**Hand-over after the visit to the regional plant protection service**

The service sprays smallholders' plots that tractors can't enter. Its crews still walk them with knapsack sprayers and breathe the drift. They want an electric multi-rotor drone that sprays crops. The tender is for 300 a year, and the lowest compliant price wins. Our works cost should stay near EUR 4,000 without battery packs.

**What it must do**
- Carry 10 L (10 kg) of liquid and stay up 10 minutes on one pack.
- Empty those 10 L within 4 minutes, over a swath of at least 3.5 m.
- Come down under power if one motor stops.
- Take a flat landing at three times its full weight.

**What it must fit**
- Their packs: 44.4 V, 16 Ah, 176 x 208 x 66 mm, 4.2 kg.
- Their flat fan spray tips to ISO 8169, with a 15 mm flange.
- Filling cans with a 50 mm spout.
- Farm tracks 2.4 m wide for take-off, with the rotors turning.
- A pick-up bed, when packed: 1.1 x 1.1 m, under a cover 700 mm high.
- Stubble: 120 mm clear under everything but the landing gear.

**Handling**
- Two people lift it, so no more than 20 kg with its pack and no liquid.
- One person makes it ready in 5 minutes without tools.
- The service's depots do the repairs with ordinary hand tools. The tender asks for spare parts, not for a service contract.

**Conditions**
Full sun, dust, drizzle and spray drift every working day, and a rinse with water each evening.

**Design reasoning**

## Loads from 20 kg of craft and 10 kg of liquid

I size the structure at the brief's limit of 30 kg.

- Landing: 30 x 9.81 x 3 = 883 N, or 221 N on each of four legs.
- Hover: my mass estimate is 4.2 pack + 3.5 bought units + 6 aluminium + 3 plastics + 1.3 screws and leads = 18 kg, so 28 kg full. On six rotors that is 45.8 N each, at an estimated 4,400 rpm. It takes 383 W ideally, and about 640 W with 0.75 assumed for the blades and 0.8 for motor and driver.
- Full throttle: 6,500 rpm against 4,400 in hover gives 45.8 x (6,500/4,400)² = 100 N.

## Rotors between a 2.4 m track and a 1.1 m load bed

The second and third layouts use the whole track, with 100 mm between tips.

| Layout | Span | Disc area | Result |
|---|---|---|---|
| Six of 590 mm | 1,990 mm | 1.64 m² | folds to about 955 mm |
| Six of 733 mm | 2,400 mm | 2.53 m² | with the same fold, about 1,120 mm across its corners: goes into a 1.1 m bed only when turned to suit |
| Four of 936 mm | 2,400 mm | 2.75 m² | one motor stopped: it tips over |

Six rotors of 590 mm win, 700 mm from the centre. If one motor stops, the opposite one is cut too, and four rotors carry 1.5 times their share. The two left on each side turn the same way, so the craft keeps level but loses its heading.

At 590 mm the full craft stays up only 8.9 minutes. The rotors must grow towards 733 mm (8.9 x √(2.53/1.64) = 11 min at equal weight, but 8 x 1.24 = 9.9 min at 30 kg) until it reaches 10 minutes, and must still fit the load bed; the fold, the weight and stronger motors have to be worked out with them.

## Arms that fold without meeting the spray gear

Folded downward, the arms would swing the nozzle rods, which reach about 260 mm below them, into the landing frames. They fold sideways instead, by 110°, about an upright pin 390 mm out.

The joint carries 100 N x 310 mm = 31 N m. A threaded sleeve, M38 x 1.5, draws a cone on the outer half and clamps the butt faces. A thumb screw keeps it from backing off. Keeping the faces shut takes at least 31 N m / 18 mm = 1.7 kN; whether hand tightening gives that has to be worked out. A quick latch would save turns, but would pull at one side only.

Arm tubes are 30 x 1 mm aluminium. At the seat's edge, 100 N x 510 mm / 639 mm³ = 80 MPa, against a yield of about 275. Fatigue at the rivet holes isn't in that sum and must be calculated too. Carbon tubes would save some 0.3 kg over all six arms. The cost aim decides for aluminium.

## Motor and propeller

| Per rotor | Needed | Available |
|---|---|---|
| Hover, full | 640 W x 0.8 / 461 rad/s = 1.1 N m | 1.5 N m rated |
| One motor stopped | 1.7 N m | 1.5 N m rated, 2.5 N m peak |
| Full throttle | 2.4 N m | 2.5 N m peak |

Each motor is a bought stator and magnet ring on our own base, bell and 8 mm shaft, with two 698 bearings.

Rigid propellers set square to the radius would cross their neighbours when the arms are folded. The blades therefore pivot. At 6,500 rpm each pulls about 2.5 kN (estimate), so its post is held by the hub below and a plate above.

## Tank, pack and legs as one block

The tank hangs between two skid frames under the hub, so the craft's balance shifts little as the liquid runs out. The pack lies in a recess in the tank's top and slides in from the nose. On top of the hub it would displace the satellite receiver and compass.

Legs are 20 x 1 mm tube, splayed 20°. The side load is 221 x sin 20° = 75.6 N. Just below the bonded liner in each leg's top, 75.6 N x 357.5 mm / 270 mm³ = 100 MPa. A 48 mm pillar above each leg socket takes the leg's moment into both centre plates.

## Two nozzles without a boom

A boom 1.5 m long would need its own fold to enter the pick-up. The nozzles hang on rods outboard of two opposite motors, 1,520 mm apart. Two 110-04 tips pass 2 x 1.6 = 3.2 L/min at 3 bar. The bought pump gives up to 5 L/min and is rated for 3.5 bar.

## Materials and processes at 300 craft a year

| Pieces | Material | Process and what it asks |
|---|---|---|
| Arm and leg tubes | aluminium 6061-T6 | sawn, drilled in jigs; no bends |
| Centre plates | 6061-T6, 1.5 mm | laser-cut, flat |
| Arm seats, leg pillars | 6061-T6 | sawn from extrusions; constant section |
| Hinges, sleeves, motor bases, bells | 6061-T6 | turned, some then milled |
| Propeller hubs | 6061-T6 | milled from bar |
| Motor housings, 1,800 a year | aluminium A380 | die-cast; drafted walls, bosses tied to the sides |
| Housing covers | aluminium 5052-H32 | laser-cut, one bend |
| Blades, tees, rod holders, hose clips | PA6-GF30 | injection-moulded |
| Tank | HDPE, 3 mm | rotationally moulded; openings cut afterwards |
| Tank necks and caps | HDPE | turned; no mould to pay for |
| Canopy, lower shell | ASA | vacuum-formed; drafted |
| Battery and equipment plates | phenolic laminate | routed |

One tee serves nine joints, so its mould makes 2,700 a year.

## Leads and hoses through the folds

A power pair and a signal lead run inside each arm to a driver in the motor housing. A loose coil in the inner tube holds 50 mm of slack, of which the fold takes 30. The hinge's 18 mm bore passes the 16 x 8 mm plug. Each driver sits on the housing's aluminium cover, which is to carry off its heat; how hot it gets in full sun isn't shown and needs a sum.

A 12 mm hose runs from tank to pump and flow meter. Two 8 mm hoses go on, clipped under the arms.

## Assembly and repair

1. Screw arm seats, leg sockets, pillars and power board to the lower plate.
2. Push in the skid frames, then lift the fitted tank until its four stays seat on the legs.
3. Clamp the finished arms, plug them in and close the hub with the upper plate.
4. Fit nozzles, hoses, avionics and canopy, then the pack, and the propellers last.

An arm is exchanged whole. Its lead clip lies under the upper plate, so the canopy with its four posts, 24 M3 and 8 M4 screws come out first, and the tie that holds the battery leads to that plate is cut. That is slow, but the closed box makes the hub stiff.

## Check against the brief

| Target | Verdict |
|---|---|
| 10 L | met; the mark on the tank shows 10 L |
| 10 minutes | missed; 710 Wh x 0.8 / 3,840 W = 8.9 min, and about 8 min if the craft reached 30 kg |
| 10 L in 4 minutes | to be tested; 3.1 min at 3 bar |
| Swath 3.5 m | to be tested |
| One motor stopped | to be tested; thrust suffices (69 of 100 N), but torque is above the motors' rating, though below their peak, so the stronger motors must be rated for it; heading is lost |
| Landing at three times weight | to be tested; legs at 100 MPa, the tank's welded bosses unproven, their load still to be calculated |
| Customer's packs and tips | met in size, 176 mm in a 204 mm recess and 15 mm in a 15.5 mm seat; the packs' plug and permitted current (86 A in hover) must be asked of the service |
| 50 mm spout | met, 64 mm |
| 2.4 m track | met, 1,990 mm |
| Packed 1.1 x 1.1 x 0.7 m | met, about 955 mm across and 628 mm high |
| 120 mm clearance | met, about 135 mm at the outlet elbow |
| 20 kg | to be tested; 18 kg is an estimate, and the aluminium parts may raise it |
| Ready in 5 minutes, no tools | to be tested; six sleeves by hand |
| Hand tools for repair | met for exchanging arms, with hex keys, spanner and cutters; the tubes are bonded and riveted into their hinges, so a bent one takes a spare arm; the list of spare parts isn't drawn up yet |
| Sun, dust, drizzle, spray drift, rinsing | to be tested; the motors are open, so sealed bearings and coated windings must be specified first |
| EUR 4,000 | not costed, which must be done before the tender; served by aluminium tube, the shared tee and the turned caps |

Weak spots, all still open:
- The tank holds about 17.8 L to the brim, so a careless crew can overload the craft. It must shrink until little more than 10 L fills it; the shape has to be worked out around pack and stays.
- No sensor tells whether a lock sleeve is tight. A loose one could let its arm fold in flight, so each needs a switch that bars the motors' start until the sleeve is home but only warns in flight, at the price of six more leads. The switches' sealed seats at the hinges, the leads' way into the hub and the inputs have to be worked out, as the flight controller's plugs are all taken.
- There is no wired stop. A radio command cuts the motors, and the battery plug isolates the craft, but can't be reached while the rotors turn. A stop that works without the radio has to be worked out before release.

The model that follows lacks the larger rotors and motors, the smaller tank, the sleeve switches and the stop that works without the radio, and can't be released without them. Larger rotors and motors also change the span, the packed size and the weight to lift, so those three verdicts hold only for the craft as drawn.

design.py (build123d, millimetres) builds the pieces and their assembly, and ends with product, the parts list, where each made piece names the folder of its shop programs. Its other words: bodies: what moves as one, the first standing still; joins: how the copies of a body hold; joints: a tree, each at 0 in the pose drawn; stops: copies that meet at the end of a range; cables: drawn only; order: each copy with the way it comes from, and how far; show: about six seconds of the product at work; carries: the load of its use; yearly: how many are made in a year; spec: the ratings, loads, sizes and flows of such a product; drives: what moves each axis; tools: tool points with their payload; balances: it walks, flies, swims or balances. Part 1 of 4:

FILE: design.py
"""Six-rotor crop sprayer of the 10 L class. The nose points to +y, the two nozzle arms lie along x."""
from functools import cache
from math import asin, atan2, cos, degrees, hypot, radians, sin, tan

from build123d import *


ARMS = range(6)
ARM_Z, FOLD_R, ROTOR_R, ROD_R = 548, 390, 700, 760
NOZZLE_ARMS = (0, 3)
M3_CLEAR, M4_CLEAR = 3.4, 4.5

PLATE_T, PLATE_CORNER, OPENING_D = 1.5, 6, 150
FLOOR_PLAN, DECK_PLAN = (184, 225, 25), (172, 198, 20)  # to a side, to a lobe's end, half a lobe
SEAT_R, SEAT_L, SEAT_H, SEAT_W, SEAT_FOOT, SEAT_RING, SEAT_NECK = 170, 40, 48, 34, 5, 35, 12
SEAT_HOLES = [(x, y) for x in (-15, 15) for y in (-13, 13)]
PINCH_HOLES, PINCH_H, PINCH_OUT, SEAT_SLIT = [(-10, 22), (10, 22)], 13, 27, 1.5
KEY_X, KEY_HOLE, HEAD_CLEAR = -10, 4.05, 8  # a screw's tip in the seat, and a dowel in the motor housing, set each tube's depth and roll
LOWER_Z, UPPER_Z = ARM_Z - SEAT_H / 2 - PLATE_T, ARM_Z + SEAT_H / 2
FLOOR_Z, DECK_Z = LOWER_Z + PLATE_T, UPPER_Z + PLATE_T
PILLAR_PITCH, PILLAR_BOSS, PILLAR_WEB, PILLAR_X = 16, 8, 1.5, 2  # a pillar over each leg takes its moment into both plates
SEAL_T, SEAL_W, SEAL_LAP, SEAL_INSET = 4, 4, 4, 0.65  # a foam rim, stuck to the lower plate by its lap; the canopy's skirt closes on it
TRAY, TRAY_T, TRAY_HOLES = (64, 180), 2, [(x, y) for x in (-24, 24) for y in (-82, 82)]
PRESS_NUT_HOLE = 4.2
TRAY_SLOTS = [(0, y, 40, 8, 0) for y in (-66, -50, 50, 66)]  # x, y, length, width, angle
BOARD_FLAT, BOARD_T, BOARD_POST, BOARD_HOLE_R, BOARD_HOLE = 60, 2, 12, 58, 3.2
BOARD_Z, INLET_HOLE, SOCKET_DEPTH = FLOOR_Z + BOARD_POST, 5, 16.4
BOARD_INLETS, BOARD_OUTLETS = [(-12, 8), (12, 8)], [(-12, -26), (12, -26)]  # battery plus and minus; power module and pump
MAIN_LEAD, TIE_W, TIE_T, TIE_SPOT, TIE_ANGLE = 6.5, 3.6, 1, (-60, 72), 42  # a tie takes the pull on the battery leads
LEAD_RUN, LEAD_DIP, LEAD_BEND = 28, 5, 25  # from the tie they slope down, clear of the edge of the upper plate's opening
GROMMETS, GROMMET_HOLES = [(-110, 119), (0, -135)], (33, 22)  # the holes pass the plugs, and split grommets close round the leads
GROMMET_LEADS = [[(-4, 4, MAIN_LEAD), (2, -3, MAIN_LEAD), (-7, -5, 3)], [(4, -1, 5), (-1, -5, 2), (-4, 0, 3), (0, 5, 3)]]  # x, y, diameter
AERIALS, AERIAL_HOLE, AERIAL_LEAN = [(162, -36), (-162, -36)], 6.5, 45
BELLY_DEPTH, BELLY_WALL, BELLY_HOLES = 7, 0.95, [(120, 0), (40, 140), (-40, 140), (-120, 0), (-40, -140), (40, -140)]
BELLY_PLAN, BELLY_CUTS = (179, 216, 21), (44, 38, 28, 16)  # round a leg socket, each grommet and an aerial
CANOPY_PLAN, CANOPY_RIM, CANOPY_WALL, CANOPY_DRAFT, CANOPY_EDGE = (188, 229, 29), 519, 1.35, 3, 4
CANOPY_POST, CANOPY_ARMS = 20, (1, 2, 4, 5)
CANOPY_H = DECK_Z + CANOPY_POST + CANOPY_WALL - CANOPY_RIM
SHOULDER_X, SHOULDER_Y, SHOULDER_H, SHOULDER_LEAN = 114, 95, 19, 32
CROWN, CROWN_TOP, CROWN_H = (190, 300, 50), (90, 180, 25), 8  # width, length, corner
NOTCH_W, RING_D, RING_R, RING_L = 40, 41, 218, 16
APRON_DROP = ARM_Z - FLOOR_Z - 0.75 * SEAL_T  # each ring fills its notch in the canopy down to the foam rim

TUBE_D, TUBE_WALL, TUBE_START, TUBE_STOP, TUBE_END = 30, 1, 149, 14, 670
INNER_L, OUTER_L = FOLD_R - TUBE_STOP - TUBE_START, TUBE_END - FOLD_R - TUBE_STOP
FOLD_ANGLE = 110  # the motor housing then lies beside the next arm, which bars more
HINGE_D, HINGE_BORE, SOCKET_D, SOCKET_BORE, FORK_L, TONGUE_L = 36, 18, 33, 30.1, 44, 55  # the bore passes an XT60 plug
PIN_D, PIN_L, PIN_Y, KNUCKLE_R, TONGUE_W, SLOT_W, STEP_DEPTH, STEP_Y, TONGUE_HOLE = 4, 18, 13, 5, 7, 7.85, 7.6, 2, 4.07
PIN_SEAT, DISC_D, DISC_H = 3.98, 8, SLOT_W - TONGUE_W  # the pins are pressed in; two disc springs hold the tongue on the lower ear
MOUTH_BREAK, MOUTH_CONE, MOUTH_ARC = 1, 2.5, 220  # the bore's edge is chamfered where the leads leave it
SLOT_DEPTH = KNUCKLE_R * tan(radians(FOLD_ANGLE / 2))
FORK_RIVET, TONGUE_RIVET, RIVET_HOLE, RIVET_GRIP, PIN_SPOT = -31, 48, 4.1, 3, 5
# The sleeve is a union nut: it screws onto the fork and draws the tongue's cone, so that the butt faces are clamped
LOCK_D, LOCK_PITCH, LOCK_THREAD, LOCK_RELIEF, LOCK_CONE = 38, 1.5, (-9, -16.5), 3, 8.5  # M38 x 1.5
LOCK_SHOULDER, LOCK_RING = LOCK_THREAD[1] - LOCK_RELIEF, (35.5, 1.5)  # the O-ring lies in the groove behind the thread
SLEEVE_D, SLEEVE_ENDS, SLEEVE_TRAVEL = 42, (-21, 13), 31.5
SLEEVE_MOUTH, SLEEVE_BORE, SLEEVE_NECK, SLEEVE_THREAD = 38.3, 36.4, 33.2, (-15.5, -7.5)
CATCH_Z, CATCH_D, CATCH_L = 4, 12, 4  # a thumb screw keeps the sleeve from backing off; the threads are timed so that it stands opposite the pin
GUIDE_R, GUIDE_D, GUIDE_L = 610, 27.8, 8  # a ring keeps the leads off the tube's wall and the dowel
ANCHOR_R, ANCHOR_Y, MOTOR_LEAD = 96, -11, 4.5  # a clip holds the leads behind each plug
COIL_RS, COIL_TURNS, COIL_R = (170, 350), 3, 8.5  # the leads lie in a loose coil in the inner tube, as slack for the fold
CLIP_RS, CLIP_W, HOSE_DROP, HOSE_D = (340, 519), 6, 39, 8
CLIP_PAD, PAD_SEAT = (4, 3), TUBE_D / 2 + 2.4  # a rubber pad, squeezed by a fifth, keeps a clip's jaws tight on the tube

# Motor housing, from the point where the rotor's axis meets the arm's
POD_X, POD_W, POD_TOP, POD_RIM, POD_WALL, POD_ROOF, COVER_T = (-66, 46), 50, 22, -20, 2, 3, 1.5
POD_CORNERS = (4, 14)
POD_L, POD_MID = POD_X[1] - POD_X[0], sum(POD_X) / 2
FLUTES, FLUTE_PITCH, PANEL_PITCH, FLUTE = 5, 5.5, 48, (26, 3, 0.6)
CLAMP_XS, BOSS_Y, BOSS_D, CLAMP_GAP, CAP_EAR, CAP_L, CAP_W = (-57, -37), 18.5, 7, 0.5, 10, 28, 44.6
CLAMP_HOLES = [(x, y) for x in CLAMP_XS for y in (-BOSS_Y, BOSS_Y)]
DOWEL_X, DOWEL_L, RIB_W = sum(CLAMP_XS) / 2, 10, 5
COVER_HOLES = [(x, y) for x in (-20, 27) for y in (-20, 20)]
FLAP_W, FLAP_TOP, FLAP_RELIEF, DRAIN = 30, -7, 1.5, (-28, 0)  # the cover's flap closes the notch under the tube
# The driver's heat plate is screwed to the aluminium cover over a thermal pad, and the cover lies on the housing's bare rim
ESC, ESC_X, ESC_TAP, ESC_PAD_T, PHASE_X, PHASE_HOLE = (56, 30, 20), 10, 7, 0.5, 26, 10
ESC_Z, ESC_HOLES = POD_RIM + ESC_PAD_T, [(ESC_X + x, y) for x in (-22, 22) for y in (-10, 10)]
BULLET_X, BULLET_YS, BULLET_Z, BULLET_L = -3, (0, 6, -6), 9, 18  # the phase leads' connectors
BOSS_TAP, CLAMP_TAP = 8.5, 6.5

# Motor, from the housing's roof: a 6215 outrunner on two 698 bearings
MOTOR_D, MOTOR_H, PILOT_D, POST_D, BASE_T = 70, 38, 22, 24, 6
MOTOR_HOLES = [(x, y) for x in (-12, 12) for y in (-12, 12)]
SHAFT_D, BEARING_D, BEARING_W, BEARING_SPLIT, BEARING_ZS = 8, 19, 6, 11.5, (0, 23)
BEARING_SEAT, END_FLOAT, SHAFT_END, INNER_SPACER = BEARING_D - 0.01, 0.04, 0.5, (10, 8.1)  # seats M7 for 698 bearings
STATOR_D, STATOR_H, STATOR_Z, SLOTS, MAGNETS, AIR_GAP = 62, 15, 13, 24, 28, 0.4
YOKE_BORE, YOKE_ZS, POST_H = 66.6, (8, 32), BEARING_ZS[1] + BEARING_W
BELL_RADII, BELL_BOSS, BELL_ROOF = (5.5, 14, 31), 31, 35.5  # nose, boss and rim; their heights
VENT_D, VENT_R, VENTS, SHAFT_HEAD, SHAFT_TAP = 10, 23, 6, 10, 10

# Folding propeller, 590 mm across with about 215 mm of pitch, from the top of the bell
PIVOT_X, PIVOT_D, PIVOT_HOLE, ROOT_W, ROOT_T, WASHER_T = 31, 11.9, 12.1, 36, 6, 1.5
HUB_W, HUB_FLOOR, HUB_BLOCK, HUB_PLATE_T, PIVOT_TAP, PIVOT_SEAT, WAVE_GAP = 24, 4, 24, 2.5, 10.5, 12, 1.5
HUB_H, HUB_L = HUB_FLOOR + ROOT_T + 2 * WASHER_T + WAVE_GAP, 2 * PIVOT_X + HUB_W
HUB_TOP, ROOT_Z = HUB_H + HUB_PLATE_T, HUB_FLOOR + WASHER_T + ROOT_T / 2
HUB_HOLES = [(x, y) for x in (-7, 7) for y in (-7, 7)]
BLADE_SWING = degrees(atan2(HUB_W / 2, HUB_BLOCK / 2 - PIVOT_X) - asin(ROOT_W / 2 / hypot(HUB_W / 2, HUB_BLOCK / 2 - PIVOT_X)))
# from the pivot, leading edge, trailing edge, thickness, angle, rise
BLADE_ROWS = [(12, 16.5, -16.5, 5.4, 0, 0), (26, 16.5, -18.5, 5.2, 8, 0.5), (44, 18, -25, 4.8, 19, 2), (65, 20, -30, 4.4, 20, 3), (98, 20, -29, 4.2, 15, 4),
              (138, 18, -25, 3.7, 12, 5), (183, 15, -20, 3.1, 9, 6), (223, 11, -16, 2.5, 8, 7), (248, 7, -13, 2, 7, 7.5), (264, 0, -10, 1.5, 7, 8)]
ROOT_L = 15
AEROFOIL, BLADE_LAND = [(0, 0), (0.08, 0.62), (0.3, 1), (0.65, 0.68), (1, 0)], 0.9  # share of the chord and of the thickness
BLADE_HEADING = -40

# Landing frames, along a leg from the skid's axis
LEG_D, LEG_WALL, LEG_L, LEG_Y, LEG_LEAN = 20, 1, 505, 75, 20
SKID_X, SKID_L, FOAM_D, FOAM_BORE, FOAM_L = 303, 604, 36, 19, 164
SKID_Z = FOAM_D / 2
LEG_SPAN = (LOWER_Z - SKID_Z) / cos(radians(LEG_LEAN))
TEE_D, TEE_BORE, TEE_RUN, TEE_BRANCH, TEE_STOP, TEE_BOLT, TEE_GRIP, CUP_BORE = 25, 20.2, 28, 38, 12.5, 28, 24.4, 20.1
BRACE_S, CAMERA_S, STAY_S, BRACE_L, STUB_L = 178, 208, 400, 2 * (LEG_Y - TEE_STOP), 78
HEAD_D, HEAD_L, CUP_L, HEAD_TAP = 34, LEG_SPAN - TEE_STOP - LEG_L, 32, 12
CUP_BOLT_S = TEE_STOP + LEG_L - CUP_L / 2
PILLAR_HOLES = [(x * PILLAR_PITCH / 2, y * PILLAR_PITCH / 2) for x, y in ((-1, -1), (1, 1), (-1, 1), (1, -1))]
HEAD_HOLES = [(PILLAR_X + x, y) for x, y in PILLAR_HOLES]  # two screws seat on the pillar, and two on the upper plate
LINER_D, LINER_BORE, LINER_L = 17.8, 15, 160  # bonded into each leg's top, past the tank bolt
CAMERA_TILT = 18
LEAD_R, TIE_SS = LEG_D / 2 + 1.5, (450, 310)  # the camera's and the radar's lead are tied to the left legs

# Tank: 17.8 L to the brim; the rated 10 L stand at the fill mark, read through the wall
# Its faces lie TANK_EDGE outside a core through these rows: z, half width, tail, nose, tail corner, nose corner
TANK_EDGE, TANK_WALL, TANK_GAP = 22, 3, 33
FILL_Y, FILL_Z, FILL_MARK = -120, 322, (50, 5, 1.5)  # on the right wall, near the filler: length, height, relief


def leg_x(z, inside=0):
    """Where the plane of the legs, or one that far inside it, lies at height z."""
    return SKID_X - (z - SKID_Z) * tan(radians(LEG_LEAN)) - inside / cos(radians(LEG_LEAN))


TANK_ROWS = [(235, 56, -112, 88, 15, 6), (292, leg_x(292, TANK_GAP + TANK_EDGE), -200, 177, 45, 15), (390, leg_x(390, TANK_GAP + TANK_EDGE), -190, 166, 32, 15)]
TANK_BOTTOM, TANK_WAIST = TANK_ROWS[0][0] - TANK_EDGE, TANK_ROWS[1][0]
BILGE_ANGLE = degrees(atan2(TANK_WAIST - TANK_ROWS[0][0], TANK_ROWS[1][1] - TANK_ROWS[0][1]))
RECESS_Z, RECESS_W, RECESS_TAIL, RECESS_LEAN, RECESS_EDGE = 379, 204, -122, 18, 6
SPOUT_Y, SPOUT_Z, SPOUT_R, SPOUT_ROOT, SPOUT_TILT, SPOUT_EDGE = -271, 410, 55, (-150, 78), 15, 7
SPOUT_CHIN, SPOUT_RISE, SPOUT_BLEND, TETHER_UP = (-196, 284), 35, 12, 96
FILLER_D, FILLER_HOLE, FILLER_H, FILLER_CAP_D = 85, 70, 23, 98
OUTLET_D, OUTLET_HOLE, OUTLET_H, OUTLET_CAP_D, OUTLET_Y = 64, 48, 26, 76, 46
NECK_PITCH, NECK_RELIEF, GASKET_T, GASKET_SET, GRIPS, GRIP_D, GRIP_DEPTH = 5, 6, 2, 1.6, 8, 16, 2  # coarse threads: the filler cap is off in three turns
VENT_THREAD, ELBOW_THREAD, VENT_HOLE, ELBOW_HOLE, BACK_NUT = 12, 16, 12.2, 16.25, 5  # bulkhead fittings M12 x 1.5 and M16 x 1.5
STRAINER_D, STRAINER_RIM, FILLER_TOP, OUTLET_TOP = 48, 1, 4, 8
ELBOW_DROP, ELBOW_REACH, COLLET_L, ELBOW_STUD, VENT_STUD, SWIVEL_D = 28, 22, 16, 16, 10, 23
INSERT_D, INSERT_FLANGE, STAY_D = 10, 3, 12
MOUNT_D, MOUNT_HOLE, MOUNT_FLANGE, MOUNT_DEPTH = 30, 16, 4, 10  # the four bosses that carry the tank
STAY_THREAD, STAY_PITCH, STAY_STUD, STAY_FOOT, STAY_TAP = 8, 1.25, 13, 6, 13  # each stay is screwed in or out to suit the moulding's width
BATTERY, SHELF, SHELF_HOLES = (176, 208, 66), (192, 250), [(x, y) for x in (-60, 60) for y in (-80, 120)]
SHELF_Y, SHELF_Z, STRAP_W, STRAP_T, STRAP_Y = 9, RECESS_Z + INSERT_FLANGE, 20, 1.2, 25
STRAP_SLOTS = [(0, s * (BATTERY[1] / 2 + 2), 28, 4, 0) for s in (-1, 1)] + [(s * (BATTERY[0] / 2 + 2), STRAP_Y, 28, 4, 90) for s in (-1, 1)]
SHELF_SLOTS = [(s * 45, y, 56, 9, s * 25) for s in (-1, 1) for y in range(-50, 91, 20)]
SHELF_T = 3
SHELF_TOP, SHELF_SINK, PAD, PAD_T = SHELF_Z + SHELF_T, 9, (30, 190), 2  # two pads keep the battery off the screw heads
BATTERY_Z = SHELF_TOP + PAD_T
BRACKET_T, BRACKET_HOLES, PUMP_HOLES = 3, [(x, y) for x in (-46, 46) for y in (16, 76)], [(x, y) for x in (-32, 32) for y in (145, 195)]
BRACKET_Z, MOUNT_T, PUMP_Y, PUMP_Z, PUMP_PORT = TANK_BOTTOM - INSERT_FLANGE - BRACKET_T, 3, 90, 180, (42, 22)
RADAR_Y, RADAR_UP, RADAR_W, RADAR_TAB, RADAR_DECK, RADAR_T, RADAR_PITCH, RADAR_OUT = 88, 74, 54, 22, 46, 2, 36, 28
METER_S, METER_PITCH = 362, 40

# Nozzles, from the point where the check valve's axis meets the rod's
ROD_D, ROD_WALL, ROD_L, ROD_SLOT, NOZZLE_DROP = 16, 1.5, 205, (96, 42, 10.6), 207  # slot: height, length, width
STEM_SHOULDER, STEM_TOP, STEM_D, STEM_SCREW_Z = 20, 54, 12.8, 40  # the body slides into its rod with the hose on, and one screw clocks it
CHAMBER_D, CHAMBER_RIBS = 36, 12
TIP_CAP_Z, TIP_CAP_H, TIP_CAP_D, TIP_CAP_FLOOR = -46, 24, 27, 3
TIP_D, TIP_FLANGE, TIP_NOSE, TIP_FLATS = 15, 2, 12, 10  # flat fan tip to ISO 8169
TIP_GASKET_T, TIP_GASKET_SET = 3, 2.5
BAYONET_D, LUG_D, LUG_R, LUG_Z, LUG_TURN, LUG_DETENT = 18, 4, 11.4, -29, 90, 0.3  # quarter-turn quick cap
TIP_Z = TIP_CAP_Z + TIP_CAP_FLOOR
STEM_END = TIP_Z + TIP_FLANGE + TIP_GASKET_SET
INLET_THREAD, CONNECTOR_STUD, CONNECTOR_H = 8, 9, 16  # M8 x 1 for the hose connector
HOLDER_D, HOLDER_BORE, HOLDER_FOOT, HOLDER_TOP = 22, 16.25, 3, 20.5
ROD_BOLT_Z, ROD_BOLT_R, ROD_SPACER = 11, 10.88, 4  # the rod's bolt ties the holder's top to the housing
END_BOSS_X = ROD_R - ROTOR_R - ROD_BOLT_R - ROD_SPACER

# Turned outlines: radius, height
FORK = [(HINGE_BORE / 2, KNUCKLE_R), (HINGE_D / 2, KNUCKLE_R), (HINGE_D / 2, LOCK_THREAD[0] + 1), (LOCK_D / 2, LOCK_THREAD[0]), (LOCK_D / 2, LOCK_THREAD[1]),
        (HINGE_D / 2, LOCK_THREAD[1]), (HINGE_D / 2, LOCK_SHOULDER), (LOCK_D / 2, LOCK_SHOULDER), (LOCK_D / 2, SLEEVE_ENDS[0]), (SOCKET_D / 2, SLEEVE_ENDS[0] - 2),
        (SOCKET_D / 2, 0.4 - FORK_L), (SOCKET_D / 2 - 0.4, -FORK_L), (SOCKET_BORE / 2 + 0.4, -FORK_L), (SOCKET_BORE / 2, 0.4 - FORK_L),
        (SOCKET_BORE / 2, -TUBE_STOP), (HINGE_BORE / 2 + 1, -TUBE_STOP), (HINGE_BORE / 2, 1 - TUBE_STOP)]
TONGUE = [(HINGE_BORE / 2, -KNUCKLE_R), (HINGE_D / 2, -KNUCKLE_R), (HINGE_D / 2, LOCK_CONE), (SOCKET_D / 2, LOCK_CONE + (HINGE_D - SOCKET_D) / 2),
          (SOCKET_D / 2, TONGUE_L - 0.4), (SOCKET_D / 2 - 0.4, TONGUE_L), (SOCKET_BORE / 2 + 0.4, TONGUE_L),
          (SOCKET_BORE / 2, TONGUE_L - 0.4), (SOCKET_BORE / 2, TUBE_STOP), (HINGE_BORE / 2 + 1, TUBE_STOP), (HINGE_BORE / 2, TUBE_STOP - 1)]
SLEEVE = [(SLEEVE_MOUTH / 2 + 0.5, SLEEVE_ENDS[0]), (SLEEVE_D / 2 - 0.2, SLEEVE_ENDS[0]), (SLEEVE_D / 2, SLEEVE_ENDS[0] + 0.2), (SLEEVE_D / 2, SLEEVE_ENDS[1] - 1.5),
          (SLEEVE_D / 2 - 1.5, SLEEVE_ENDS[1]), (SLEEVE_NECK / 2, SLEEVE_ENDS[1]), *[(d / 2, LOCK_CONE + (HINGE_D - d) / 2) for d in (SLEEVE_NECK, SLEEVE_BORE)],
          (SLEEVE_BORE / 2, SLEEVE_THREAD[1] + LOCK_RELIEF), (SLEEVE_MOUTH / 2, SLEEVE_THREAD[1] + LOCK_RELIEF), (SLEEVE_MOUTH / 2, SLEEVE_THREAD[1]),
          (LOCK_D / 2, SLEEVE_THREAD[1]), (LOCK_D / 2, SLEEVE_THREAD[0]), (SLEEVE_MOUTH / 2, SLEEVE_THREAD[0] - 1.2), (SLEEVE_MOUTH / 2, SLEEVE_ENDS[0] + 1.2)]
LEAD_GUIDE = [(HINGE_BORE / 2 + 1, -GUIDE_L / 2), (GUIDE_D / 2 - 0.5, -GUIDE_L / 2), (GUIDE_D / 2, 0.5 - GUIDE_L / 2), (GUIDE_D / 2, GUIDE_L / 2 - 0.5),
              (GUIDE_D / 2 - 0.5, GUIDE_L / 2), (HINGE_BORE / 2 + 1, GUIDE_L / 2), (HINGE_BORE / 2, GUIDE_L / 2 - 1), (HINGE_BORE / 2, 1 - GUIDE_L / 2)]
MOTOR_BASE = [(BEARING_D / 2 + 0.3, -2), (PILOT_D / 2 - 0.35, -2), (PILOT_D / 2 - 0.05, -1.7), (PILOT_D / 2 - 0.05, 0), (MOTOR_D / 2 - 1, 0), (MOTOR_D / 2 - 0.5, 0.5),
              (MOTOR_D / 2 - 0.5, BASE_T - 0.5), (MOTOR_D / 2 - 1, BASE_T), (13.5, BASE_T), (13.5, STATOR_Z), (POST_D / 2 - 0.02, STATOR_Z), (POST_D / 2 - 0.02, POST_H - 0.5),
              (POST_D / 2 - 0.5, POST_H), (BEARING_D / 2 + 0.3, POST_H), (BEARING_SEAT / 2, POST_H - 0.3), (BEARING_SEAT / 2, BEARING_ZS[1] - END_FLOAT),
              (8, BEARING_ZS[1] - END_FLOAT), (8, BEARING_W), (BEARING_SEAT / 2, BEARING_W), (BEARING_SEAT / 2, -1.7)]
BELL = [(SHAFT_D / 2, POST_H), (BELL_RADII[0], POST_H), (BELL_RADII[0], BELL_BOSS), (BELL_RADII[1], BELL_BOSS), (BELL_RADII[1], BELL_ROOF), (BELL_RADII[2], BELL_ROOF),
        (BELL_RADII[2], POST_H), (YOKE_BORE / 2 - 0.4, POST_H), (YOKE_BORE / 2 - 0.03, POST_H + 0.4), (YOKE_BORE / 2 - 0.03, YOKE_ZS[1]), (MOTOR_D / 2, YOKE_ZS[1]),
        (MOTOR_D / 2, MOTOR_H - 2), (MOTOR_D / 2 - 2, MOTOR_H), (SHAFT_D / 2 + 0.4, MOTOR_H), (SHAFT_D / 2, MOTOR_H - 0.4)]
SHAFT = [(0, SHAFT_END), (SHAFT_D / 2 - 0.4, SHAFT_END), (SHAFT_D / 2, SHAFT_END + 0.4), (SHAFT_D / 2, POST_H), (SHAFT_D / 2 + 0.015, POST_H + 0.5),
         (SHAFT_D / 2 + 0.015, MOTOR_H), (SHAFT_HEAD / 2 - 0.025, MOTOR_H), (SHAFT_HEAD / 2 - 0.025, MOTOR_H + 3.5), (SHAFT_HEAD / 2 - 0.5, MOTOR_H + 4), (0, MOTOR_H + 4)]
LEG_SOCKET = [(0, 7), (HEAD_D / 2, 7), (HEAD_D / 2, 1 - HEAD_L), (TEE_D / 2, -4 - HEAD_L), (TEE_D / 2, 0.5 - HEAD_L - CUP_L), (TEE_D / 2 - 0.5, -HEAD_L - CUP_L),
              (CUP_BORE / 2 + 0.5, -HEAD_L - CUP_L), (CUP_BORE / 2, 0.5 - HEAD_L - CUP_L), (CUP_BORE / 2, -HEAD_L), (0, -HEAD_L)]
ENTRY_RING = [(TUBE_D / 2 - 0.2, 0), (RING_D / 2 + 1.5, 0), (RING_D / 2 + 1.5, 4), (RING_D / 2, 4), (RING_D / 2, RING_L - 4), (RING_D / 2 - 3, RING_L), (TUBE_D / 2 - 0.2, RING_L)]
SKID_CAP = [(0, 6), (FOAM_D / 2 - 4, 6), (FOAM_D / 2 - 1, 4.5), (FOAM_D / 2, 2), (FOAM_D / 2, 0), (LEG_D / 2 - LEG_WALL + 0.3, 0), (LEG_D / 2 - LEG_WALL + 0.3, -13),
            (8, -15), (6, -15), (5.5, 1), (0, 1)]


def neck_outline(d, hole, high, recess=0):
    """The recess takes a strainer's rim, so that the gasket seals on the neck itself."""
    mouth = [(recess / 2, high), (recess / 2, high - STRAINER_RIM), (hole / 2 - 3, high - STRAINER_RIM)] if recess else [(hole / 2 - 3, high)]
    return [(hole / 2 - 3, -TANK_WALL), (hole / 2 - 0.1, -TANK_WALL), (hole / 2 - 0.1, 0), (d / 2 - 3.5, 0), (d / 2 - 3.5, NECK_RELIEF), (d / 2, NECK_RELIEF), (d / 2, high - 3),
            (d / 2 - 3, high), *mouth]


def cap_outline(outer, d, deep, top, port):
    """From the face that presses on the gasket."""
    return [(port / 2, 0), (d / 2 + 0.3, 0), (d / 2 + 0.3, -NECK_RELIEF), (d / 2, -NECK_RELIEF), (d / 2, -deep), (outer / 2 - 0.5, -deep), (outer / 2, 0.5 - deep),
            (outer / 2, top - 2.5), (outer / 2 - 2.5, top), (port / 2, top)]


FILLER_NECK, OUTLET_NECK = neck_outline(FILLER_D, FILLER_HOLE, FILLER_H), neck_outline(OUTLET_D, OUTLET_HOLE, OUTLET_H, STRAINER_D + 0.6)
FILLER_DEEP, OUTLET_DEEP = 21, 21
FILLER_CAP = cap_outline(FILLER_CAP_D, FILLER_D, FILLER_DEEP, FILLER_TOP, VENT_HOLE)
OUTLET_CAP = cap_outline(OUTLET_CAP_D, OUTLET_D, OUTLET_DEEP, OUTLET_TOP, ELBOW_HOLE)

UP, DOWN = (Align.CENTER, Align.CENTER, Align.MIN), (Align.CENTER, Align.CENTER, Align.MAX)
TO_X, BACK_X, TO_Y, FLIP = Rot(0, 90, 0), Rot(0, -90, 0), Rot(-90, 0, 0), Rot(180, 0, 0)  # they lay a piece's z along x, -x, y and -z


# ---------------------------------------------------------------- places

def at(place, x=0, y=0, z=0):
    return [round(v, 4) for v in (place * Pos(x, y, z)).position]


def way(place, x=0, y=0, z=1):
    return [round(v, 6) for v in ((place * Pos(x, y, z)).position - place.position).normalized()]


def polar(r, angle):
    return r * cos(radians(angle)), r * sin(radians(angle))


def spread(places, spots, z=0, turn=Rot()):
    return [p * Pos(x, y, z) * turn for p in places for x, y in spots]


ORIGIN = [Pos()]
ARM_AT = [Rot(0, 0, 60 * k) * Pos(0, 0, ARM_Z) for k in ARMS]
SEAT_AT = [p * Pos(SEAT_R, 0, 0) for p in ARM_AT]
FOLD_AT = [p * Pos(FOLD_R, 0, 0) for p in ARM_AT]
POD_AT = [p * Pos(ROTOR_R, 0, 0) for p in ARM_AT]
MOTOR_AT = [p * Pos(0, 0, POD_TOP) for p in POD_AT]
ROTOR_AT = [p * Rot(0, 0, BLADE_HEADING - 60 * k) for k, p in enumerate(MOTOR_AT)]
HUB_AT = [p * Pos(0, 0, MOTOR_H) for p in ROTOR_AT]
BLADE_AT = [[p * Rot(0, 0, a) * Pos(PIVOT_X, 0, ROOT_Z) for a in (0, 180)] for p in HUB_AT]
HOLDER_AT = [ARM_AT[k] * Pos(ROD_R, 0, 0) for k in NOZZLE_ARMS]
NOZZLE_AT = [p * Pos(0, 0, -NOZZLE_DROP) * Rot(0, 0, 180) for p in HOLDER_AT]
CATCH_AT = [p * Pos(CATCH_Z, -HINGE_D / 2, 0) * TO_Y * FLIP for p in FOLD_AT]
GUIDE_AT = [p * Pos(GUIDE_R, 0, 0) for p in ARM_AT]
SIDE_AT = [Rot(0, 0, a) * Pos(SKID_X, 0, SKID_Z) * Rot(0, -LEG_LEAN, 0) for a in (0, 180)]
LEG_AT = spread(SIDE_AT, [(0, -LEG_Y), (0, LEG_Y)])  # the last is the left rear leg, which carries the camera
HEAD_AT = [p * Pos(0, 0, LEG_SPAN) * Rot(0, LEG_LEAN, 0) for p in LEG_AT]
STUB_AT = LEG_AT[3] * Pos(0, 0, CAMERA_S) * TO_Y
TEE_AT = [p * Pos(0, s * LEG_Y, z) * Rot(s * a, 0, 0) for p in SIDE_AT for z, a in ((0, 0), (BRACE_S, 90)) for s in (-1, 1)] + [STUB_AT]
STAY_AT = [p * Pos(-TANK_GAP, 0, STAY_S) * TO_X for p in LEG_AT]
CAMERA_AT = Pos(at(STUB_AT, z=TEE_STOP + STUB_L - 8))
FILLER_AT = Pos(0, SPOUT_Y, SPOUT_Z) * Rot(SPOUT_TILT, 0, 0)
FILLER_CAP_AT = FILLER_AT * Pos(0, 0, FILLER_H + GASKET_SET)
CHIN_AT = Pos(0, *SPOUT_CHIN) * Rot(180 - SPOUT_RISE, 0, 0)
TETHER_AT = CHIN_AT * Pos(0, TETHER_UP, 0)
OUTLET_AT = Pos(0, OUTLET_Y, TANK_BOTTOM) * FLIP
OUTLET_CAP_AT = OUTLET_AT * Pos(0, 0, OUTLET_H + GASKET_SET)
ELBOW_AT = OUTLET_CAP_AT * Pos(0, 0, OUTLET_TOP + GASKET_SET)
COLLET_AT = ELBOW_AT * Pos(0, 0, ELBOW_DROP) * BACK_X * Pos(0, 0, ELBOW_REACH)
PUMP_AT = Pos(0, PUMP_Y, PUMP_Z)
METER_AT = SIDE_AT[0] * Pos(INSERT_FLANGE - TANK_GAP, 0, METER_S) * TO_X
BILGE_AT = Pos(-TANK_ROWS[0][1], RADAR_Y, TANK_ROWS[0][0]) * Rot(0, 180 + BILGE_ANGLE, 0) * Pos(RADAR_UP, 0, TANK_EDGE + INSERT_FLANGE)
RADAR_FACE = Pos(0, 0, 2 * RADAR_T) * Rot(0, -BILGE_ANGLE, 0) * Pos(0, 0, -RADAR_T)
RADAR_AT = BILGE_AT * RADAR_FACE * Pos(RADAR_OUT, 0, 0)
RADAR_HOLES = [(0, -RADAR_PITCH / 2), (0, RADAR_PITCH / 2)]
BILGE_HOLES = [(8 - RADAR_TAB, y) for _, y in RADAR_HOLES]
METER_HOLES = [(0, -METER_PITCH / 2), (0, METER_PITCH / 2)]
INSERT_AT = (spread(ORIGIN, SHELF_HOLES, RECESS_Z) + spread(ORIGIN, BRACKET_HOLES, TANK_BOTTOM, FLIP)
             + spread([BILGE_AT], BILGE_HOLES, -INSERT_FLANGE) + spread([METER_AT], METER_HOLES, -INSERT_FLANGE) + [TETHER_AT])
BOARD_HOLES = [polar(BOARD_HOLE_R, 30 + 60 * k) for k in ARMS]
SOCKET_PINS = [tuple(at(p, BOARD_FLAT - SOCKET_DEPTH, y)[:2]) for y in (-3.6, 3.6) for p in ARM_AT]  # XT60 pitch
SOCKET_AT = [Rot(0, 0, 60 * k) * Pos(BOARD_FLAT, 0, BOARD_Z + BOARD_T + 4) for k in ARMS]
BATTERY_PLUG_AT, PUMP_PLUG_AT = [Pos(spot) * Rot(0, 0, 180) for spot in ((-86, 140, 440), (-12, -62, 462))]  # the live side of each is the socket
SPLITTER_AT, VALVE_AT = Pos(135, 0, 464), ARM_AT[0] * Pos(590, 0, -HOSE_DROP - 4)
UNION_AT = [ARM_AT[k] * Pos(636, 0, -HOSE_DROP - 4) for k in NOZZLE_ARMS]
CONTROLLER_AT, MODULE_AT, COMPASS_AT, RECEIVER_AT = Pos(0, 0, DECK_Z + TRAY_T), Pos(0, 120, DECK_Z), Pos(0, -142, DECK_Z), Pos(0, -98, FLOOR_Z)  # the compass lies opposite the battery leads
LEAD_TIE_AT = Pos(*TIE_SPOT, UPPER_Z) * Rot(0, 0, TIE_ANGLE)
LEG_TIE_AT = [[LEG_AT[i] * Pos(0, 0, s) * Rot(0, 0, a) for s in TIE_SS] for i, a in ((2, -90), (3, 90))]
TIE_SPOTS = [tuple(at(LEAD_TIE_AT, s * (MAIN_LEAD + TIE_T / 2))[:2]) for s in (-1, 1)]
SEAT_SPOTS = [tuple(at(p)[:2]) for p in spread(SEAT_AT, SEAT_HOLES)]
PINCH_SPOTS = [tuple(at(p)[:2]) for p in spread(SEAT_AT, PINCH_HOLES)]
PILLAR_SPOTS, DECK_SPOTS = [[tuple(at(p)[:2]) for p in spread(HEAD_AT, pair)] for pair in (HEAD_HOLES[:2], HEAD_HOLES[2:])]
KEY_SPOTS = [tuple(at(p, KEY_X)[:2]) for p in SEAT_AT]
ANCHOR_AT = [p * Pos(ANCHOR_R - BOARD_FLAT, 0, 0) for p in SOCKET_AT]
ANCHOR_SPOTS = [tuple(at(p, 0, ANCHOR_Y)[:2]) for p in ANCHOR_AT]
POST_SPOTS = [polar(SEAT_R, 60 * k) for k in CANOPY_ARMS]
BELLY_OPENINGS = list(zip(BELLY_CUTS, ([tuple(at(p, PILLAR_X)[:2]) for p in HEAD_AT], GROMMETS[:1], GROMMETS[1:], AERIALS)))


# ---------------------------------------------------------------- shared features

def turned(outline):
    with BuildPart() as p:
        with BuildSketch(Plane.XZ):
            Polygon(*outline, align=None)
        revolve(axis=Axis.Z)
    return p.part


def ring(outer, bore, length):
    with BuildPart() as p:
        with BuildSketch():
            Circle(outer / 2)
            Circle(bore / 2, mode=Mode.SUBTRACT)
        extrude(amount=length)
    return p.part


def cross_drilled_tube(d, wall, length, holes, wall_holes=()):
    """Along z, with holes (height, diameter) along x, and holes (height, diameter, angle) in one wall."""
    with BuildPart() as p:
        add(ring(d, d - 2 * wall, length))
        for z, hole in holes:
            with Locations(Pos(0, 0, z) * TO_X):
                Cylinder(hole / 2, d + 2, mode=Mode.SUBTRACT)
        for z, hole, angle in wall_holes:
            with Locations(Pos(0, 0, z) * Rot(0, 0, angle) * TO_X):
                Cylinder(hole / 2, d, align=UP, mode=Mode.SUBTRACT)
    return p.part


def hole_pattern(holes, slots=()):
    with BuildSketch() as s:
        for d, spots in holes:
            with Locations(*spots):
                Circle(d / 2)
        for x, y, length, width, angle in slots:
            with Locations((x, y)):
                SlotOverall(length, width, rotation=angle)
    return s.sketch


def lobed(plan, inset=0, corner=0):
    """A hexagon with a lobe toward each arm."""
    side, end, half = (v - inset for v in plan)
    root = (side - half / 2) / cos(radians(30))
    with BuildSketch() as s:
        Polygon(*[Vector(x, y).rotate(Axis.Z, 60 * k) for k in ARMS for x, y in ((root, -half), (end, -half), (end, half), (root, half))], align=None)
        if corner:
            tips = s.vertices().sort_by_distance((0, 0, 0))
            fillet(tips[12:], corner - inset)
            fillet(s.vertices().sort_by_distance((0, 0, 0))[:12], corner + inset)
    return s.sketch


def octagon(z, half, tail, nose, tail_corner, nose_corner):
    right = [(half - tail_corner, tail), (half, tail + tail_corner), (half, nose - nose_corner), (half - nose_corner, nose)]
    with BuildSketch(Plane.XY.offset(z)) as s:
        Polygon(*right, *[(-x, y) for x, y in reversed(right)], align=None)
    return s.sketch


# ---------------------------------------------------------------- hub

def make_lower_plate():
    with BuildPart() as p:
        extrude(lobed(FLOOR_PLAN, corner=PLATE_CORNER), PLATE_T)
        holes = [(M3_CLEAR, SEAT_SPOTS + BOARD_HOLES + ANCHOR_SPOTS + BELLY_HOLES), (M4_CLEAR, PILLAR_SPOTS + DECK_SPOTS), (AERIAL_HOLE, AERIALS),
                 *[(d, [spot]) for d, spot in zip(GROMMET_HOLES, GROMMETS)]]
        extrude(hole_pattern(holes), PLATE_T, mode=Mode.SUBTRACT)
    return p.part


def make_rim_seal():
    with BuildPart() as p:
        with BuildSketch():
            add(lobed(CANOPY_PLAN, SEAL_INSET + SEAL_W))
            offset(amount=SEAL_W)
            add(lobed(CANOPY_PLAN, SEAL_INSET + SEAL_W + SEAL_LAP), mode=Mode.SUBTRACT)
        extrude(amount=SEAL_T)
    return p.part


def pillar_section():
    with BuildSketch() as s:
        Rectangle(PILLAR_PITCH + PILLAR_WEB, PILLAR_PITCH + PILLAR_WEB)
        Rectangle(PILLAR_PITCH - PILLAR_WEB, PILLAR_PITCH - PILLAR_WEB, mode=Mode.SUBTRACT)
        with Locations(*PILLAR_HOLES):
            Circle(PILLAR_BOSS / 2)
            Circle(M4_CLEAR / 2, mode=Mode.SUBTRACT)
    return s.sketch


def make_leg_pillar():
    with BuildPart() as p:
        extrude(Plane.YZ * pillar_section(), SEAT_H)
    return p.part


def make_upper_plate():
    with BuildPart() as p:
        extrude(lobed(DECK_PLAN, corner=PLATE_CORNER), PLATE_T)
        # a key reaches the seats' pinch and locating screws through the plate
        holes = [(M3_CLEAR, SEAT_SPOTS + POST_SPOTS), (PRESS_NUT_HOLE, TRAY_HOLES), (M4_CLEAR, PINCH_SPOTS + TIE_SPOTS + DECK_SPOTS),
                 (HEAD_CLEAR, KEY_SPOTS + PILLAR_SPOTS), (OPENING_D, [(0, 0)])]
        extrude(hole_pattern(holes), PLATE_T, mode=Mode.SUBTRACT)
    return p.part


def make_equipment_plate():
    with BuildPart() as p:
        with BuildSketch():
            RectangleRounded(*TRAY, PLATE_CORNER)
        extrude(amount=TRAY_T)
        extrude(hole_pattern([(M3_CLEAR, TRAY_HOLES)], TRAY_SLOTS), TRAY_T, mode=Mode.SUBTRACT)
    return p.part


def seat_section():
    with BuildSketch() as s:
        Circle(SEAT_RING / 2)
        Rectangle(SEAT_NECK, SEAT_H)
        with GridLocations(0, SEAT_H - SEAT_FOOT, 1, 2):
            RectangleRounded(SEAT_W, SEAT_FOOT, 0.8)
        with Locations((PINCH_OUT / 2, 0)):
            RectangleRounded(PINCH_OUT, PINCH_H, 0.8)
    return s.sketch


def make_arm_seat():
    with BuildPart() as p:
        extrude(Plane.YZ * seat_section(), SEAT_L / 2, both=True)
        Cylinder(TUBE_D / 2, SEAT_L, rotation=(0, 90, 0), mode=Mode.SUBTRACT)  # takes 30 mm arm tube
        chamfer(p.edges().filter_by(GeomType.CIRCLE).filter_by(lambda e: abs(e.radius - TUBE_D / 2) < 0.01).sort_by(Axis.X)[-1], 0.5)
        with Locations((0, PINCH_OUT, 0)):
            Box(SEAT_L, PINCH_OUT, SEAT_SLIT, mode=Mode.SUBTRACT)
        with Locations(*spread([Pos(), FLIP], SEAT_HOLES, SEAT_H / 2)):
            Cylinder(1.5, SEAT_FOOT, align=DOWN, mode=Mode.SUBTRACT)
        Cylinder(1.5, SEAT_H / 2, align=UP, mode=Mode.SUBTRACT)
        with Locations((KEY_X, 0)):
            Cylinder(2, SEAT_H / 2, align=UP, mode=Mode.SUBTRACT)
        with Locations(*PINCH_HOLES):
            Cylinder(2, PINCH_H, mode=Mode.SUBTRACT)
            Cylinder(M4_CLEAR / 2, PINCH_H / 2, align=UP, mode=Mode.SUBTRACT)
    return p.part


@cache
def canopy_core():
    """The canopy's facets, CANOPY_EDGE inside its skin: a drafted skirt, a low crown and a shoulder on each side."""
    deck, low, high = CANOPY_H - CANOPY_EDGE, -10, CANOPY_H + SHOULDER_H
    slope, run = tan(radians(CANOPY_DRAFT)), SHOULDER_H * tan(radians(SHOULDER_LEAN))
    with BuildPart() as p:
        with Locations((0, 0, low)):
            Box(600, 600, deck - low, align=UP)
        for side in (-1, 1):
            for z, inset in ((deck, 2), (deck + SHOULDER_H, 2 + run)):
                with BuildSketch(Plane.XY.offset(z)), Locations((side * (SHOULDER_X + 80), 0)):
                    Rectangle(160 - 2 * inset, 2 * (SHOULDER_Y - inset))
            loft(ruled=True)
        loft([octagon(z, w / 2, -n / 2, n / 2, c, c) for z, (w, n, c) in ((deck, CROWN), (deck + CROWN_H, CROWN_TOP))], ruled=True)
        loft([Pos(0, 0, z) * lobed(CANOPY_PLAN, CANOPY_EDGE + z * slope) for z in (low, high)], ruled=True, mode=Mode.INTERSECT)
    return p.part


def canopy_body(inset=0):
    with BuildPart() as p:
        add(canopy_core())
        offset(amount=CANOPY_EDGE - inset, kind=Kind.ARC)
    return p.part


def make_canopy():
    with BuildPart() as p:
        add(canopy_body())
        add(canopy_body(CANOPY_WALL), mode=Mode.SUBTRACT)
        split(bisect_by=Plane.XY)
        for k in ARMS:
            with BuildSketch(Plane.YZ.rotated((0, 0, 60 * k)).offset(RING_R)):
                SlotCenterToCenter(2 * (ARM_Z - CANOPY_RIM), NOTCH_W, rotation=90)
            extrude(amount=RING_L, mode=Mode.SUBTRACT)
        extrude(hole_pattern([(M4_CLEAR, POST_SPOTS)]), CANOPY_H + 1, mode=Mode.SUBTRACT)
    return p.part


def belly_body(inset=0, past=0):
    """The lower shell with its rim on z = 0 and its floor up; six dimples reach back to the plate."""
    top = BELLY_DEPTH - inset
    with BuildPart() as p:
        loft([Pos(0, 0, z) * lobed(BELLY_PLAN, inset - 1 + z * 0.15, PLATE_CORNER) for z in (-past, top)], ruled=True)
        fillet(p.edges().group_by(Axis.Z)[-1], 3 - inset)
        with Locations(*spread(ORIGIN, BELLY_HOLES, BELLY_WALL - inset)):
            Cone(6 + 0.4 * inset, 13 + 0.4 * inset, BELLY_DEPTH, align=UP, mode=Mode.SUBTRACT)
    return p.part


def make_lower_shell():
    with BuildPart() as p:
        add(belly_body())
        add(belly_body(BELLY_WALL, 1), mode=Mode.SUBTRACT)
        extrude(hole_pattern([(M3_CLEAR, BELLY_HOLES), *BELLY_OPENINGS]), BELLY_DEPTH, mode=Mode.SUBTRACT)
        mirror(about=Plane.XY, mode=Mode.REPLACE)
    return p.part


def make_power_board():
    with BuildPart() as p:
        with BuildSketch():
            RegularPolygon(BOARD_FLAT, 6, major_radius=False, rotation=30)
        extrude(amount=BOARD_T)
        extrude(hole_pattern([(BOARD_HOLE, BOARD_HOLES), (INLET_HOLE, BOARD_INLETS), (2.7, SOCKET_PINS)]), BOARD_T, mode=Mode.SUBTRACT)
    return p.part


# ---------------------------------------------------------------- arms

def make_entry_ring():
    with BuildPart() as p:
        add(turned(ENTRY_RING))
        with BuildSketch():
            Rectangle(APRON_DROP, RING_D, align=(Align.MIN, Align.CENTER))
            Circle(TUBE_D / 2, mode=Mode.SUBTRACT)
        extrude(amount=RING_L - 4)
        split(bisect_by=Plane.YZ.offset(APRON_DROP), keep=Keep.BOTTOM)
    return p.part


OUTER_START = FOLD_R + TUBE_STOP
INNER_HOLES, OUTER_HOLES = [(FOLD_R + FORK_RIVET - TUBE_START, RIVET_HOLE)], [(TONGUE_RIVET - TUBE_STOP, RIVET_HOLE)]
INNER_KEYS = [(SEAT_R + KEY_X - TUBE_START, KEY_HOLE, 180)]
OUTER_KEYS = [(ROTOR_R + DOWEL_X - OUTER_START, KEY_HOLE, 180), (GUIDE_R - OUTER_START, M3_CLEAR, 270)]


def make_inner_tube():
    return cross_drilled_tube(TUBE_D, TUBE_WALL, INNER_L, INNER_HOLES, INNER_KEYS)


def make_outer_tube():
    return cross_drilled_tube(TUBE_D, TUBE_WALL, OUTER_L, OUTER_HOLES, OUTER_KEYS)


def make_lead_guide():
    with BuildPart() as p:
        add(turned(LEAD_GUIDE))
        Cylinder(1.5, GUIDE_D, rotation=(90, 0, 0), align=UP, mode=Mode.SUBTRACT)
    return p.part


def hinge_half(outline, side, pin_hole, rivet_z):
    """A turned half whose end is cut back to the butt face, all but the knuckle."""
    with BuildPart() as p:
        add(turned(outline))
        with BuildSketch(Plane.YZ):
            with Locations((0, side * KNUCKLE_R)):
                Rectangle(SLEEVE_D, 2 * KNUCKLE_R)
            with Locations((PIN_Y, 0)):
                Circle(KNUCKLE_R - 0.02, mode=Mode.SUBTRACT)
                Circle(pin_hole / 2)
            with Locations((0, rivet_z)):
                Circle(RIVET_HOLE / 2)
        extrude(amount=SLEEVE_D / 2, both=True, mode=Mode.SUBTRACT)
        r, start, deep = HINGE_BORE / 2 + MOUTH_BREAK - MOUTH_CONE, 270 - MOUTH_ARC / 2, -side * MOUTH_CONE
        with BuildSketch(Plane.XZ.rotated((0, 0, start))):
            Polygon((r, 0), (r, deep), (r + MOUTH_CONE, 0), align=None)
        revolve(axis=Axis.Z, revolution_arc=MOUTH_ARC, mode=Mode.SUBTRACT)
        run_out = turned([(0, 0), (0, deep), (MOUTH_CONE, 0)])
        with Locations(polar(r, start), polar(r, start + MOUTH_ARC)):
            add(run_out, mode=Mode.SUBTRACT)
    return p.part


def make_hinge_fork():
    with BuildPart() as p:
        add(hinge_half(FORK, 1, PIN_SEAT, FORK_RIVET))
        with Locations((0, PIN_Y, -SLOT_DEPTH)):  # the slot's floor stops the folded arm
            Box(SLOT_W, 2 * PIN_Y, HINGE_D, align=UP, mode=Mode.SUBTRACT)
        with Locations(Pos(PIN_L / 2, PIN_Y, 0) * TO_X):
            Cylinder(PIN_SPOT / 2, PIN_L, align=UP, mode=Mode.SUBTRACT)
    return p.part


def make_hinge_tongue():
    with BuildPart() as p:
        add(hinge_half(TONGUE, -1, TONGUE_HOLE, TONGUE_RIVET))
        with Locations((DISC_H / 2, STEP_Y + HINGE_D / 2, STEP_DEPTH)), GridLocations(HINGE_D + TONGUE_W, 0, 2, 1):
            Box(HINGE_D, HINGE_D, HINGE_D, align=DOWN, mode=Mode.SUBTRACT)
    return p.part


def make_lock_sleeve():
    with BuildPart() as p:
        add(turned(SLEEVE))  # its knurl is drawn plain
        with Locations((0, 0, CATCH_Z)):
            Cylinder(1.5, SLEEVE_D, rotation=(90, 0, 0), align=UP, mode=Mode.SUBTRACT)
    return p.part

def make_hose_clip():
    with BuildPart() as p:
        with BuildSketch() as s:
            Circle(TUBE_D / 2 + 2.5)
            with Locations((0, -HOSE_DROP / 2)):
                Rectangle(5, HOSE_DROP)
            with Locations((0, -HOSE_DROP)):
                Circle(HOSE_D / 2 + 3)
            fillet(s.vertices().filter_by(lambda v: abs(abs(v.X) - 2.5) < 0.01), 2)
            RectangleRounded(CLIP_PAD[0] + 6, PAD_SEAT + 2.5, 2, align=(Align.CENTER, Align.MAX))
            Circle(TUBE_D / 2, mode=Mode.SUBTRACT)
            Rectangle(CLIP_PAD[0] + 0.4, PAD_SEAT, align=(Align.CENTER, Align.MAX), mode=Mode.SUBTRACT)
            with Locations((0, -HOSE_DROP)):
                Circle(HOSE_D / 2 + 0.5, mode=Mode.SUBTRACT)
            Polygon((-12.5, 0), (12.5, 0), (12.6, 8), (18, 18), (-18, 18), (-12.6, 8), align=None, mode=Mode.SUBTRACT)  # the mouth leads the tube in
        extrude(amount=CLIP_W / 2, both=True)
    return p.part


# ---------------------------------------------------------------- motor housings

def tube_notch():
    with BuildSketch() as s:
        Circle(TUBE_D / 2 + 0.3)
        Polygon((-16, POD_RIM), (16, POD_RIM), (15.25, 1), (-15.25, 1), align=None)
    return s.sketch


def pod_plan(inset=0):
    with BuildSketch() as s:
        with Locations((POD_MID, 0)):
            Rectangle(POD_L - 2 * inset, POD_W - 2 * inset)
        for end, corner in zip((0, -1), POD_CORNERS):
            fillet(s.vertices().group_by(Axis.X)[end], corner - 0.75 * inset)
    return s.sketch


def housing_casting():
    high, ceiling = POD_TOP - POD_RIM, POD_TOP - POD_ROOF
    with BuildPart() as p:
        extrude(Pos(0, 0, POD_RIM) * pod_plan(), high, taper=1)
        fillet(p.edges().group_by(Axis.Z)[-1], 1.5)
        extrude(Pos(0, 0, POD_RIM) * pod_plan(POD_WALL - 0.1), ceiling - POD_RIM, taper=1.5, mode=Mode.SUBTRACT)
        for spots, z in ((CLAMP_HOLES, CLAMP_GAP), (COVER_HOLES, POD_RIM)):  # bosses, each tied to its side wall
            for x, y in spots:
                for level in (z, ceiling + 1):
                    grow = (level - z) * tan(radians(1.5))
                    start, inner, outer = x - BOSS_D / 2 - grow, abs(y) - BOSS_D / 2 - grow, POD_W / 2 - 1.7 - grow / 2
                    with BuildSketch(Plane.XY.offset(level)) as s:
                        with Locations((start, (inner + outer) / 2 * y / abs(y))):
                            Rectangle(BOSS_D + 2 * grow, outer - inner, align=(Align.MIN, Align.CENTER))
                        fillet(s.vertices().sort_by(lambda v: abs(v.Y))[:2], 2.5 + grow)
                loft(ruled=True)
        for level, grow in ((ROD_BOLT_Z - BOSS_D / 2, 0), (ceiling + 1, 0.35)):  # boss for a drop rod's bolt
            with BuildSketch(Plane.XY.offset(level)) as s:
                with Locations((POD_X[1] - 1.8 - grow, 0)):
                    Rectangle(8.5, BOSS_D + 2 * grow, align=(Align.MAX, Align.CENTER))
                fillet(s.vertices().group_by(Axis.X)[0], 2.5 + grow)
        loft(ruled=True)
        with BuildSketch(Plane.XZ), Locations(*[(x, CLAMP_GAP) for x in (*CLAMP_XS, DOWEL_X)]):  # three saddle ribs for 30 mm arm tube
            Polygon((0.3 - RIB_W / 2, 0), (RIB_W / 2 - 0.3, 0), (RIB_W / 2 + 0.5, ceiling), (-RIB_W / 2 - 0.5, ceiling), align=None)
        extrude(amount=POD_W / 2 - POD_WALL, both=True)
        with BuildSketch(Plane.YZ.offset(POD_X[0])):
            Circle(TUBE_D / 2)
        extrude(amount=TUBE_END - ROTOR_R - POD_X[0], mode=Mode.SUBTRACT)
        extrude(Plane.YZ.offset(POD_X[0]) * tube_notch(), 3.5, mode=Mode.SUBTRACT)
        for side in (1, -1):  # cooling flutes
            wall = Plane((POD_MID, side * (POD_W / 2 - 0.4 - FLUTE[2]), 0), x_dir=(1, 0, 0), z_dir=(0, side, 0))
            with BuildSketch(wall), GridLocations(PANEL_PITCH, FLUTE_PITCH, 2, FLUTES):
                Rectangle(*FLUTE[:2])
            extrude(amount=1.5, taper=-15, mode=Mode.SUBTRACT)
    return p.part


def make_motor_housing():
    with BuildPart() as p:
        add(housing_casting())
        roof = hole_pattern([(PILOT_D, [(0, 0)]), (M4_CLEAR, MOTOR_HOLES), (PHASE_HOLE, [(PHASE_X, 0)])])
        extrude(Pos(0, 0, POD_TOP - POD_ROOF) * roof, POD_ROOF, mode=Mode.SUBTRACT)
        with Locations(Pos(END_BOSS_X, 0, ROD_BOLT_Z) * TO_X):
            Cylinder(4, 2, align=UP, mode=Mode.SUBTRACT)
        with Locations(*spread(ORIGIN, CLAMP_HOLES, CLAMP_GAP), Pos(END_BOSS_X, 0, ROD_BOLT_Z) * BACK_X):
            add(tapped_hole(3, 0.5, CLAMP_TAP), mode=Mode.SUBTRACT)
        with Locations((DOWEL_X, 0)):
            Cylinder(PIN_SEAT / 2, POD_TOP, align=UP, mode=Mode.SUBTRACT)
        with Locations(*spread(ORIGIN, COVER_HOLES, POD_RIM)):
            add(tapped_hole(3, 0.5, BOSS_TAP), mode=Mode.SUBTRACT)
    return p.part


def tapped_hole(d, pitch, depth):
    """A blind thread along +z, with the tap drill's run-out and point."""
    core, end = (d - pitch) / 2, depth + 2 * pitch
    return turned([(0, 0), (d / 2, 0), (d / 2, depth), (core, depth), (core, end), (0, end + 0.6 * core)])


def clamp_cap_section():
    with BuildSketch() as s:
        Circle(TUBE_D / 2 + 3)
        RectangleRounded(CAP_W, 2 * CAP_EAR, 0.8)
        with Locations((0, -CLAMP_GAP)):
            Rectangle(POD_W, POD_W, align=(Align.CENTER, Align.MIN), mode=Mode.SUBTRACT)
        Circle(TUBE_D / 2, mode=Mode.SUBTRACT)
    return s.sketch


def make_clamp_cap():
    with BuildPart() as p:
        extrude(Plane.YZ.offset(sum(CLAMP_XS) / 2) * clamp_cap_section(), CAP_L / 2, both=True)
        extrude(hole_pattern([(M3_CLEAR, CLAMP_HOLES)]), -TUBE_D, mode=Mode.SUBTRACT)
    return p.part


FLAP_ROOT = POD_X[0] + 2 * COVER_T


def cover_plan():
    with BuildSketch() as s:
        add(pod_plan())
        with Locations((POD_X[0], 0)):
            Rectangle(2 * (FLAP_ROOT - POD_X[0]), FLAP_W, mode=Mode.SUBTRACT)
            with GridLocations(0, FLAP_W + FLAP_RELIEF, 1, 2):
                Rectangle(2 * (FLAP_ROOT - POD_X[0] + FLAP_RELIEF), FLAP_RELIEF, mode=Mode.SUBTRACT)
        add(hole_pattern([(M3_CLEAR, COVER_HOLES + ESC_HOLES), (3, [DRAIN])]), mode=Mode.SUBTRACT)
    return s.sketch


def flap_outline():
    """Seen along the arm."""
    with BuildSketch() as s:
        with Locations((0, FLAP_TOP)):
            Rectangle(FLAP_W, FLAP_TOP - POD_RIM - COVER_T, align=(Align.CENTER, Align.MAX))
        Circle(TUBE_D / 2 + 0.3, mode=Mode.SUBTRACT)
    return s.sketch


def make_housing_cover():
    with BuildPart() as p:
        extrude(Pos(0, 0, POD_RIM) * cover_plan(), -COVER_T)
        with BuildSketch(Plane.YZ.offset(FLAP_ROOT)), Locations((0, POD_RIM - COVER_T / 2)):
            Rectangle(FLAP_W, COVER_T)
        revolve(axis=Axis((FLAP_ROOT, 0, POD_RIM + COVER_T), (0, 1, 0)), revolution_arc=90)
        extrude(Plane.YZ.offset(POD_X[0]) * flap_outline(), COVER_T)
    return p.part


def driver_block(high, hole):
    with BuildPart() as p:
        with BuildSketch(), Locations((ESC_X, 0)):
            RectangleRounded(*ESC[:2], 3)
        extrude(amount=high)
        extrude(hole_pattern([(hole, ESC_HOLES)]), ESC_TAP, mode=Mode.SUBTRACT)
    return p.part


def make_speed_controller():
    return driver_block(ESC[2], 3)


def make_thermal_pad():
    return driver_block(ESC_PAD_T, M3_CLEAR)


# ---------------------------------------------------------------- motors and propellers

BASE_VENTS = [polar(PHASE_X, 45 * k) for k in range(8)]  # the first passes the phase leads


def make_motor_base():
    with BuildPart() as p:
        add(turned(MOTOR_BASE))
        extrude(hole_pattern([(4, MOTOR_HOLES), (PHASE_HOLE, BASE_VENTS)]), BASE_T, mode=Mode.SUBTRACT)
    return p.part


def make_stator():
    with BuildPart() as p:
        with BuildSketch():
            Circle(STATOR_D / 2)
            with PolarLocations(STATOR_D / 2 - 6, SLOTS, 180 / SLOTS):
                Rectangle(13, 1.2, mode=Mode.SUBTRACT)
            Circle(POST_D / 2, mode=Mode.SUBTRACT)
        extrude(amount=STATOR_H)
        with Locations((0, 0, STATOR_H / 2)), PolarLocations(24.5, SLOTS):  # the coils' heads
            Box(9, 3.8, STATOR_H + 6)
    return p.part


def make_magnet_ring():
    with BuildPart() as p:
        with BuildSketch(Plane.XY.offset(STATOR_Z)):
            Circle(YOKE_BORE / 2)
            Circle(STATOR_D / 2 + AIR_GAP, mode=Mode.SUBTRACT)
            with PolarLocations(YOKE_BORE / 2, MAGNETS):
                Rectangle(6, 1.4, mode=Mode.SUBTRACT)
        extrude(amount=STATOR_H)
        with Locations((0, 0, YOKE_ZS[0])):
            add(ring(MOTOR_D, YOKE_BORE, YOKE_ZS[1] - YOKE_ZS[0]))
    return p.part


BELL_VENTS = [polar(VENT_R, 360 / VENTS * k) for k in range(VENTS)]
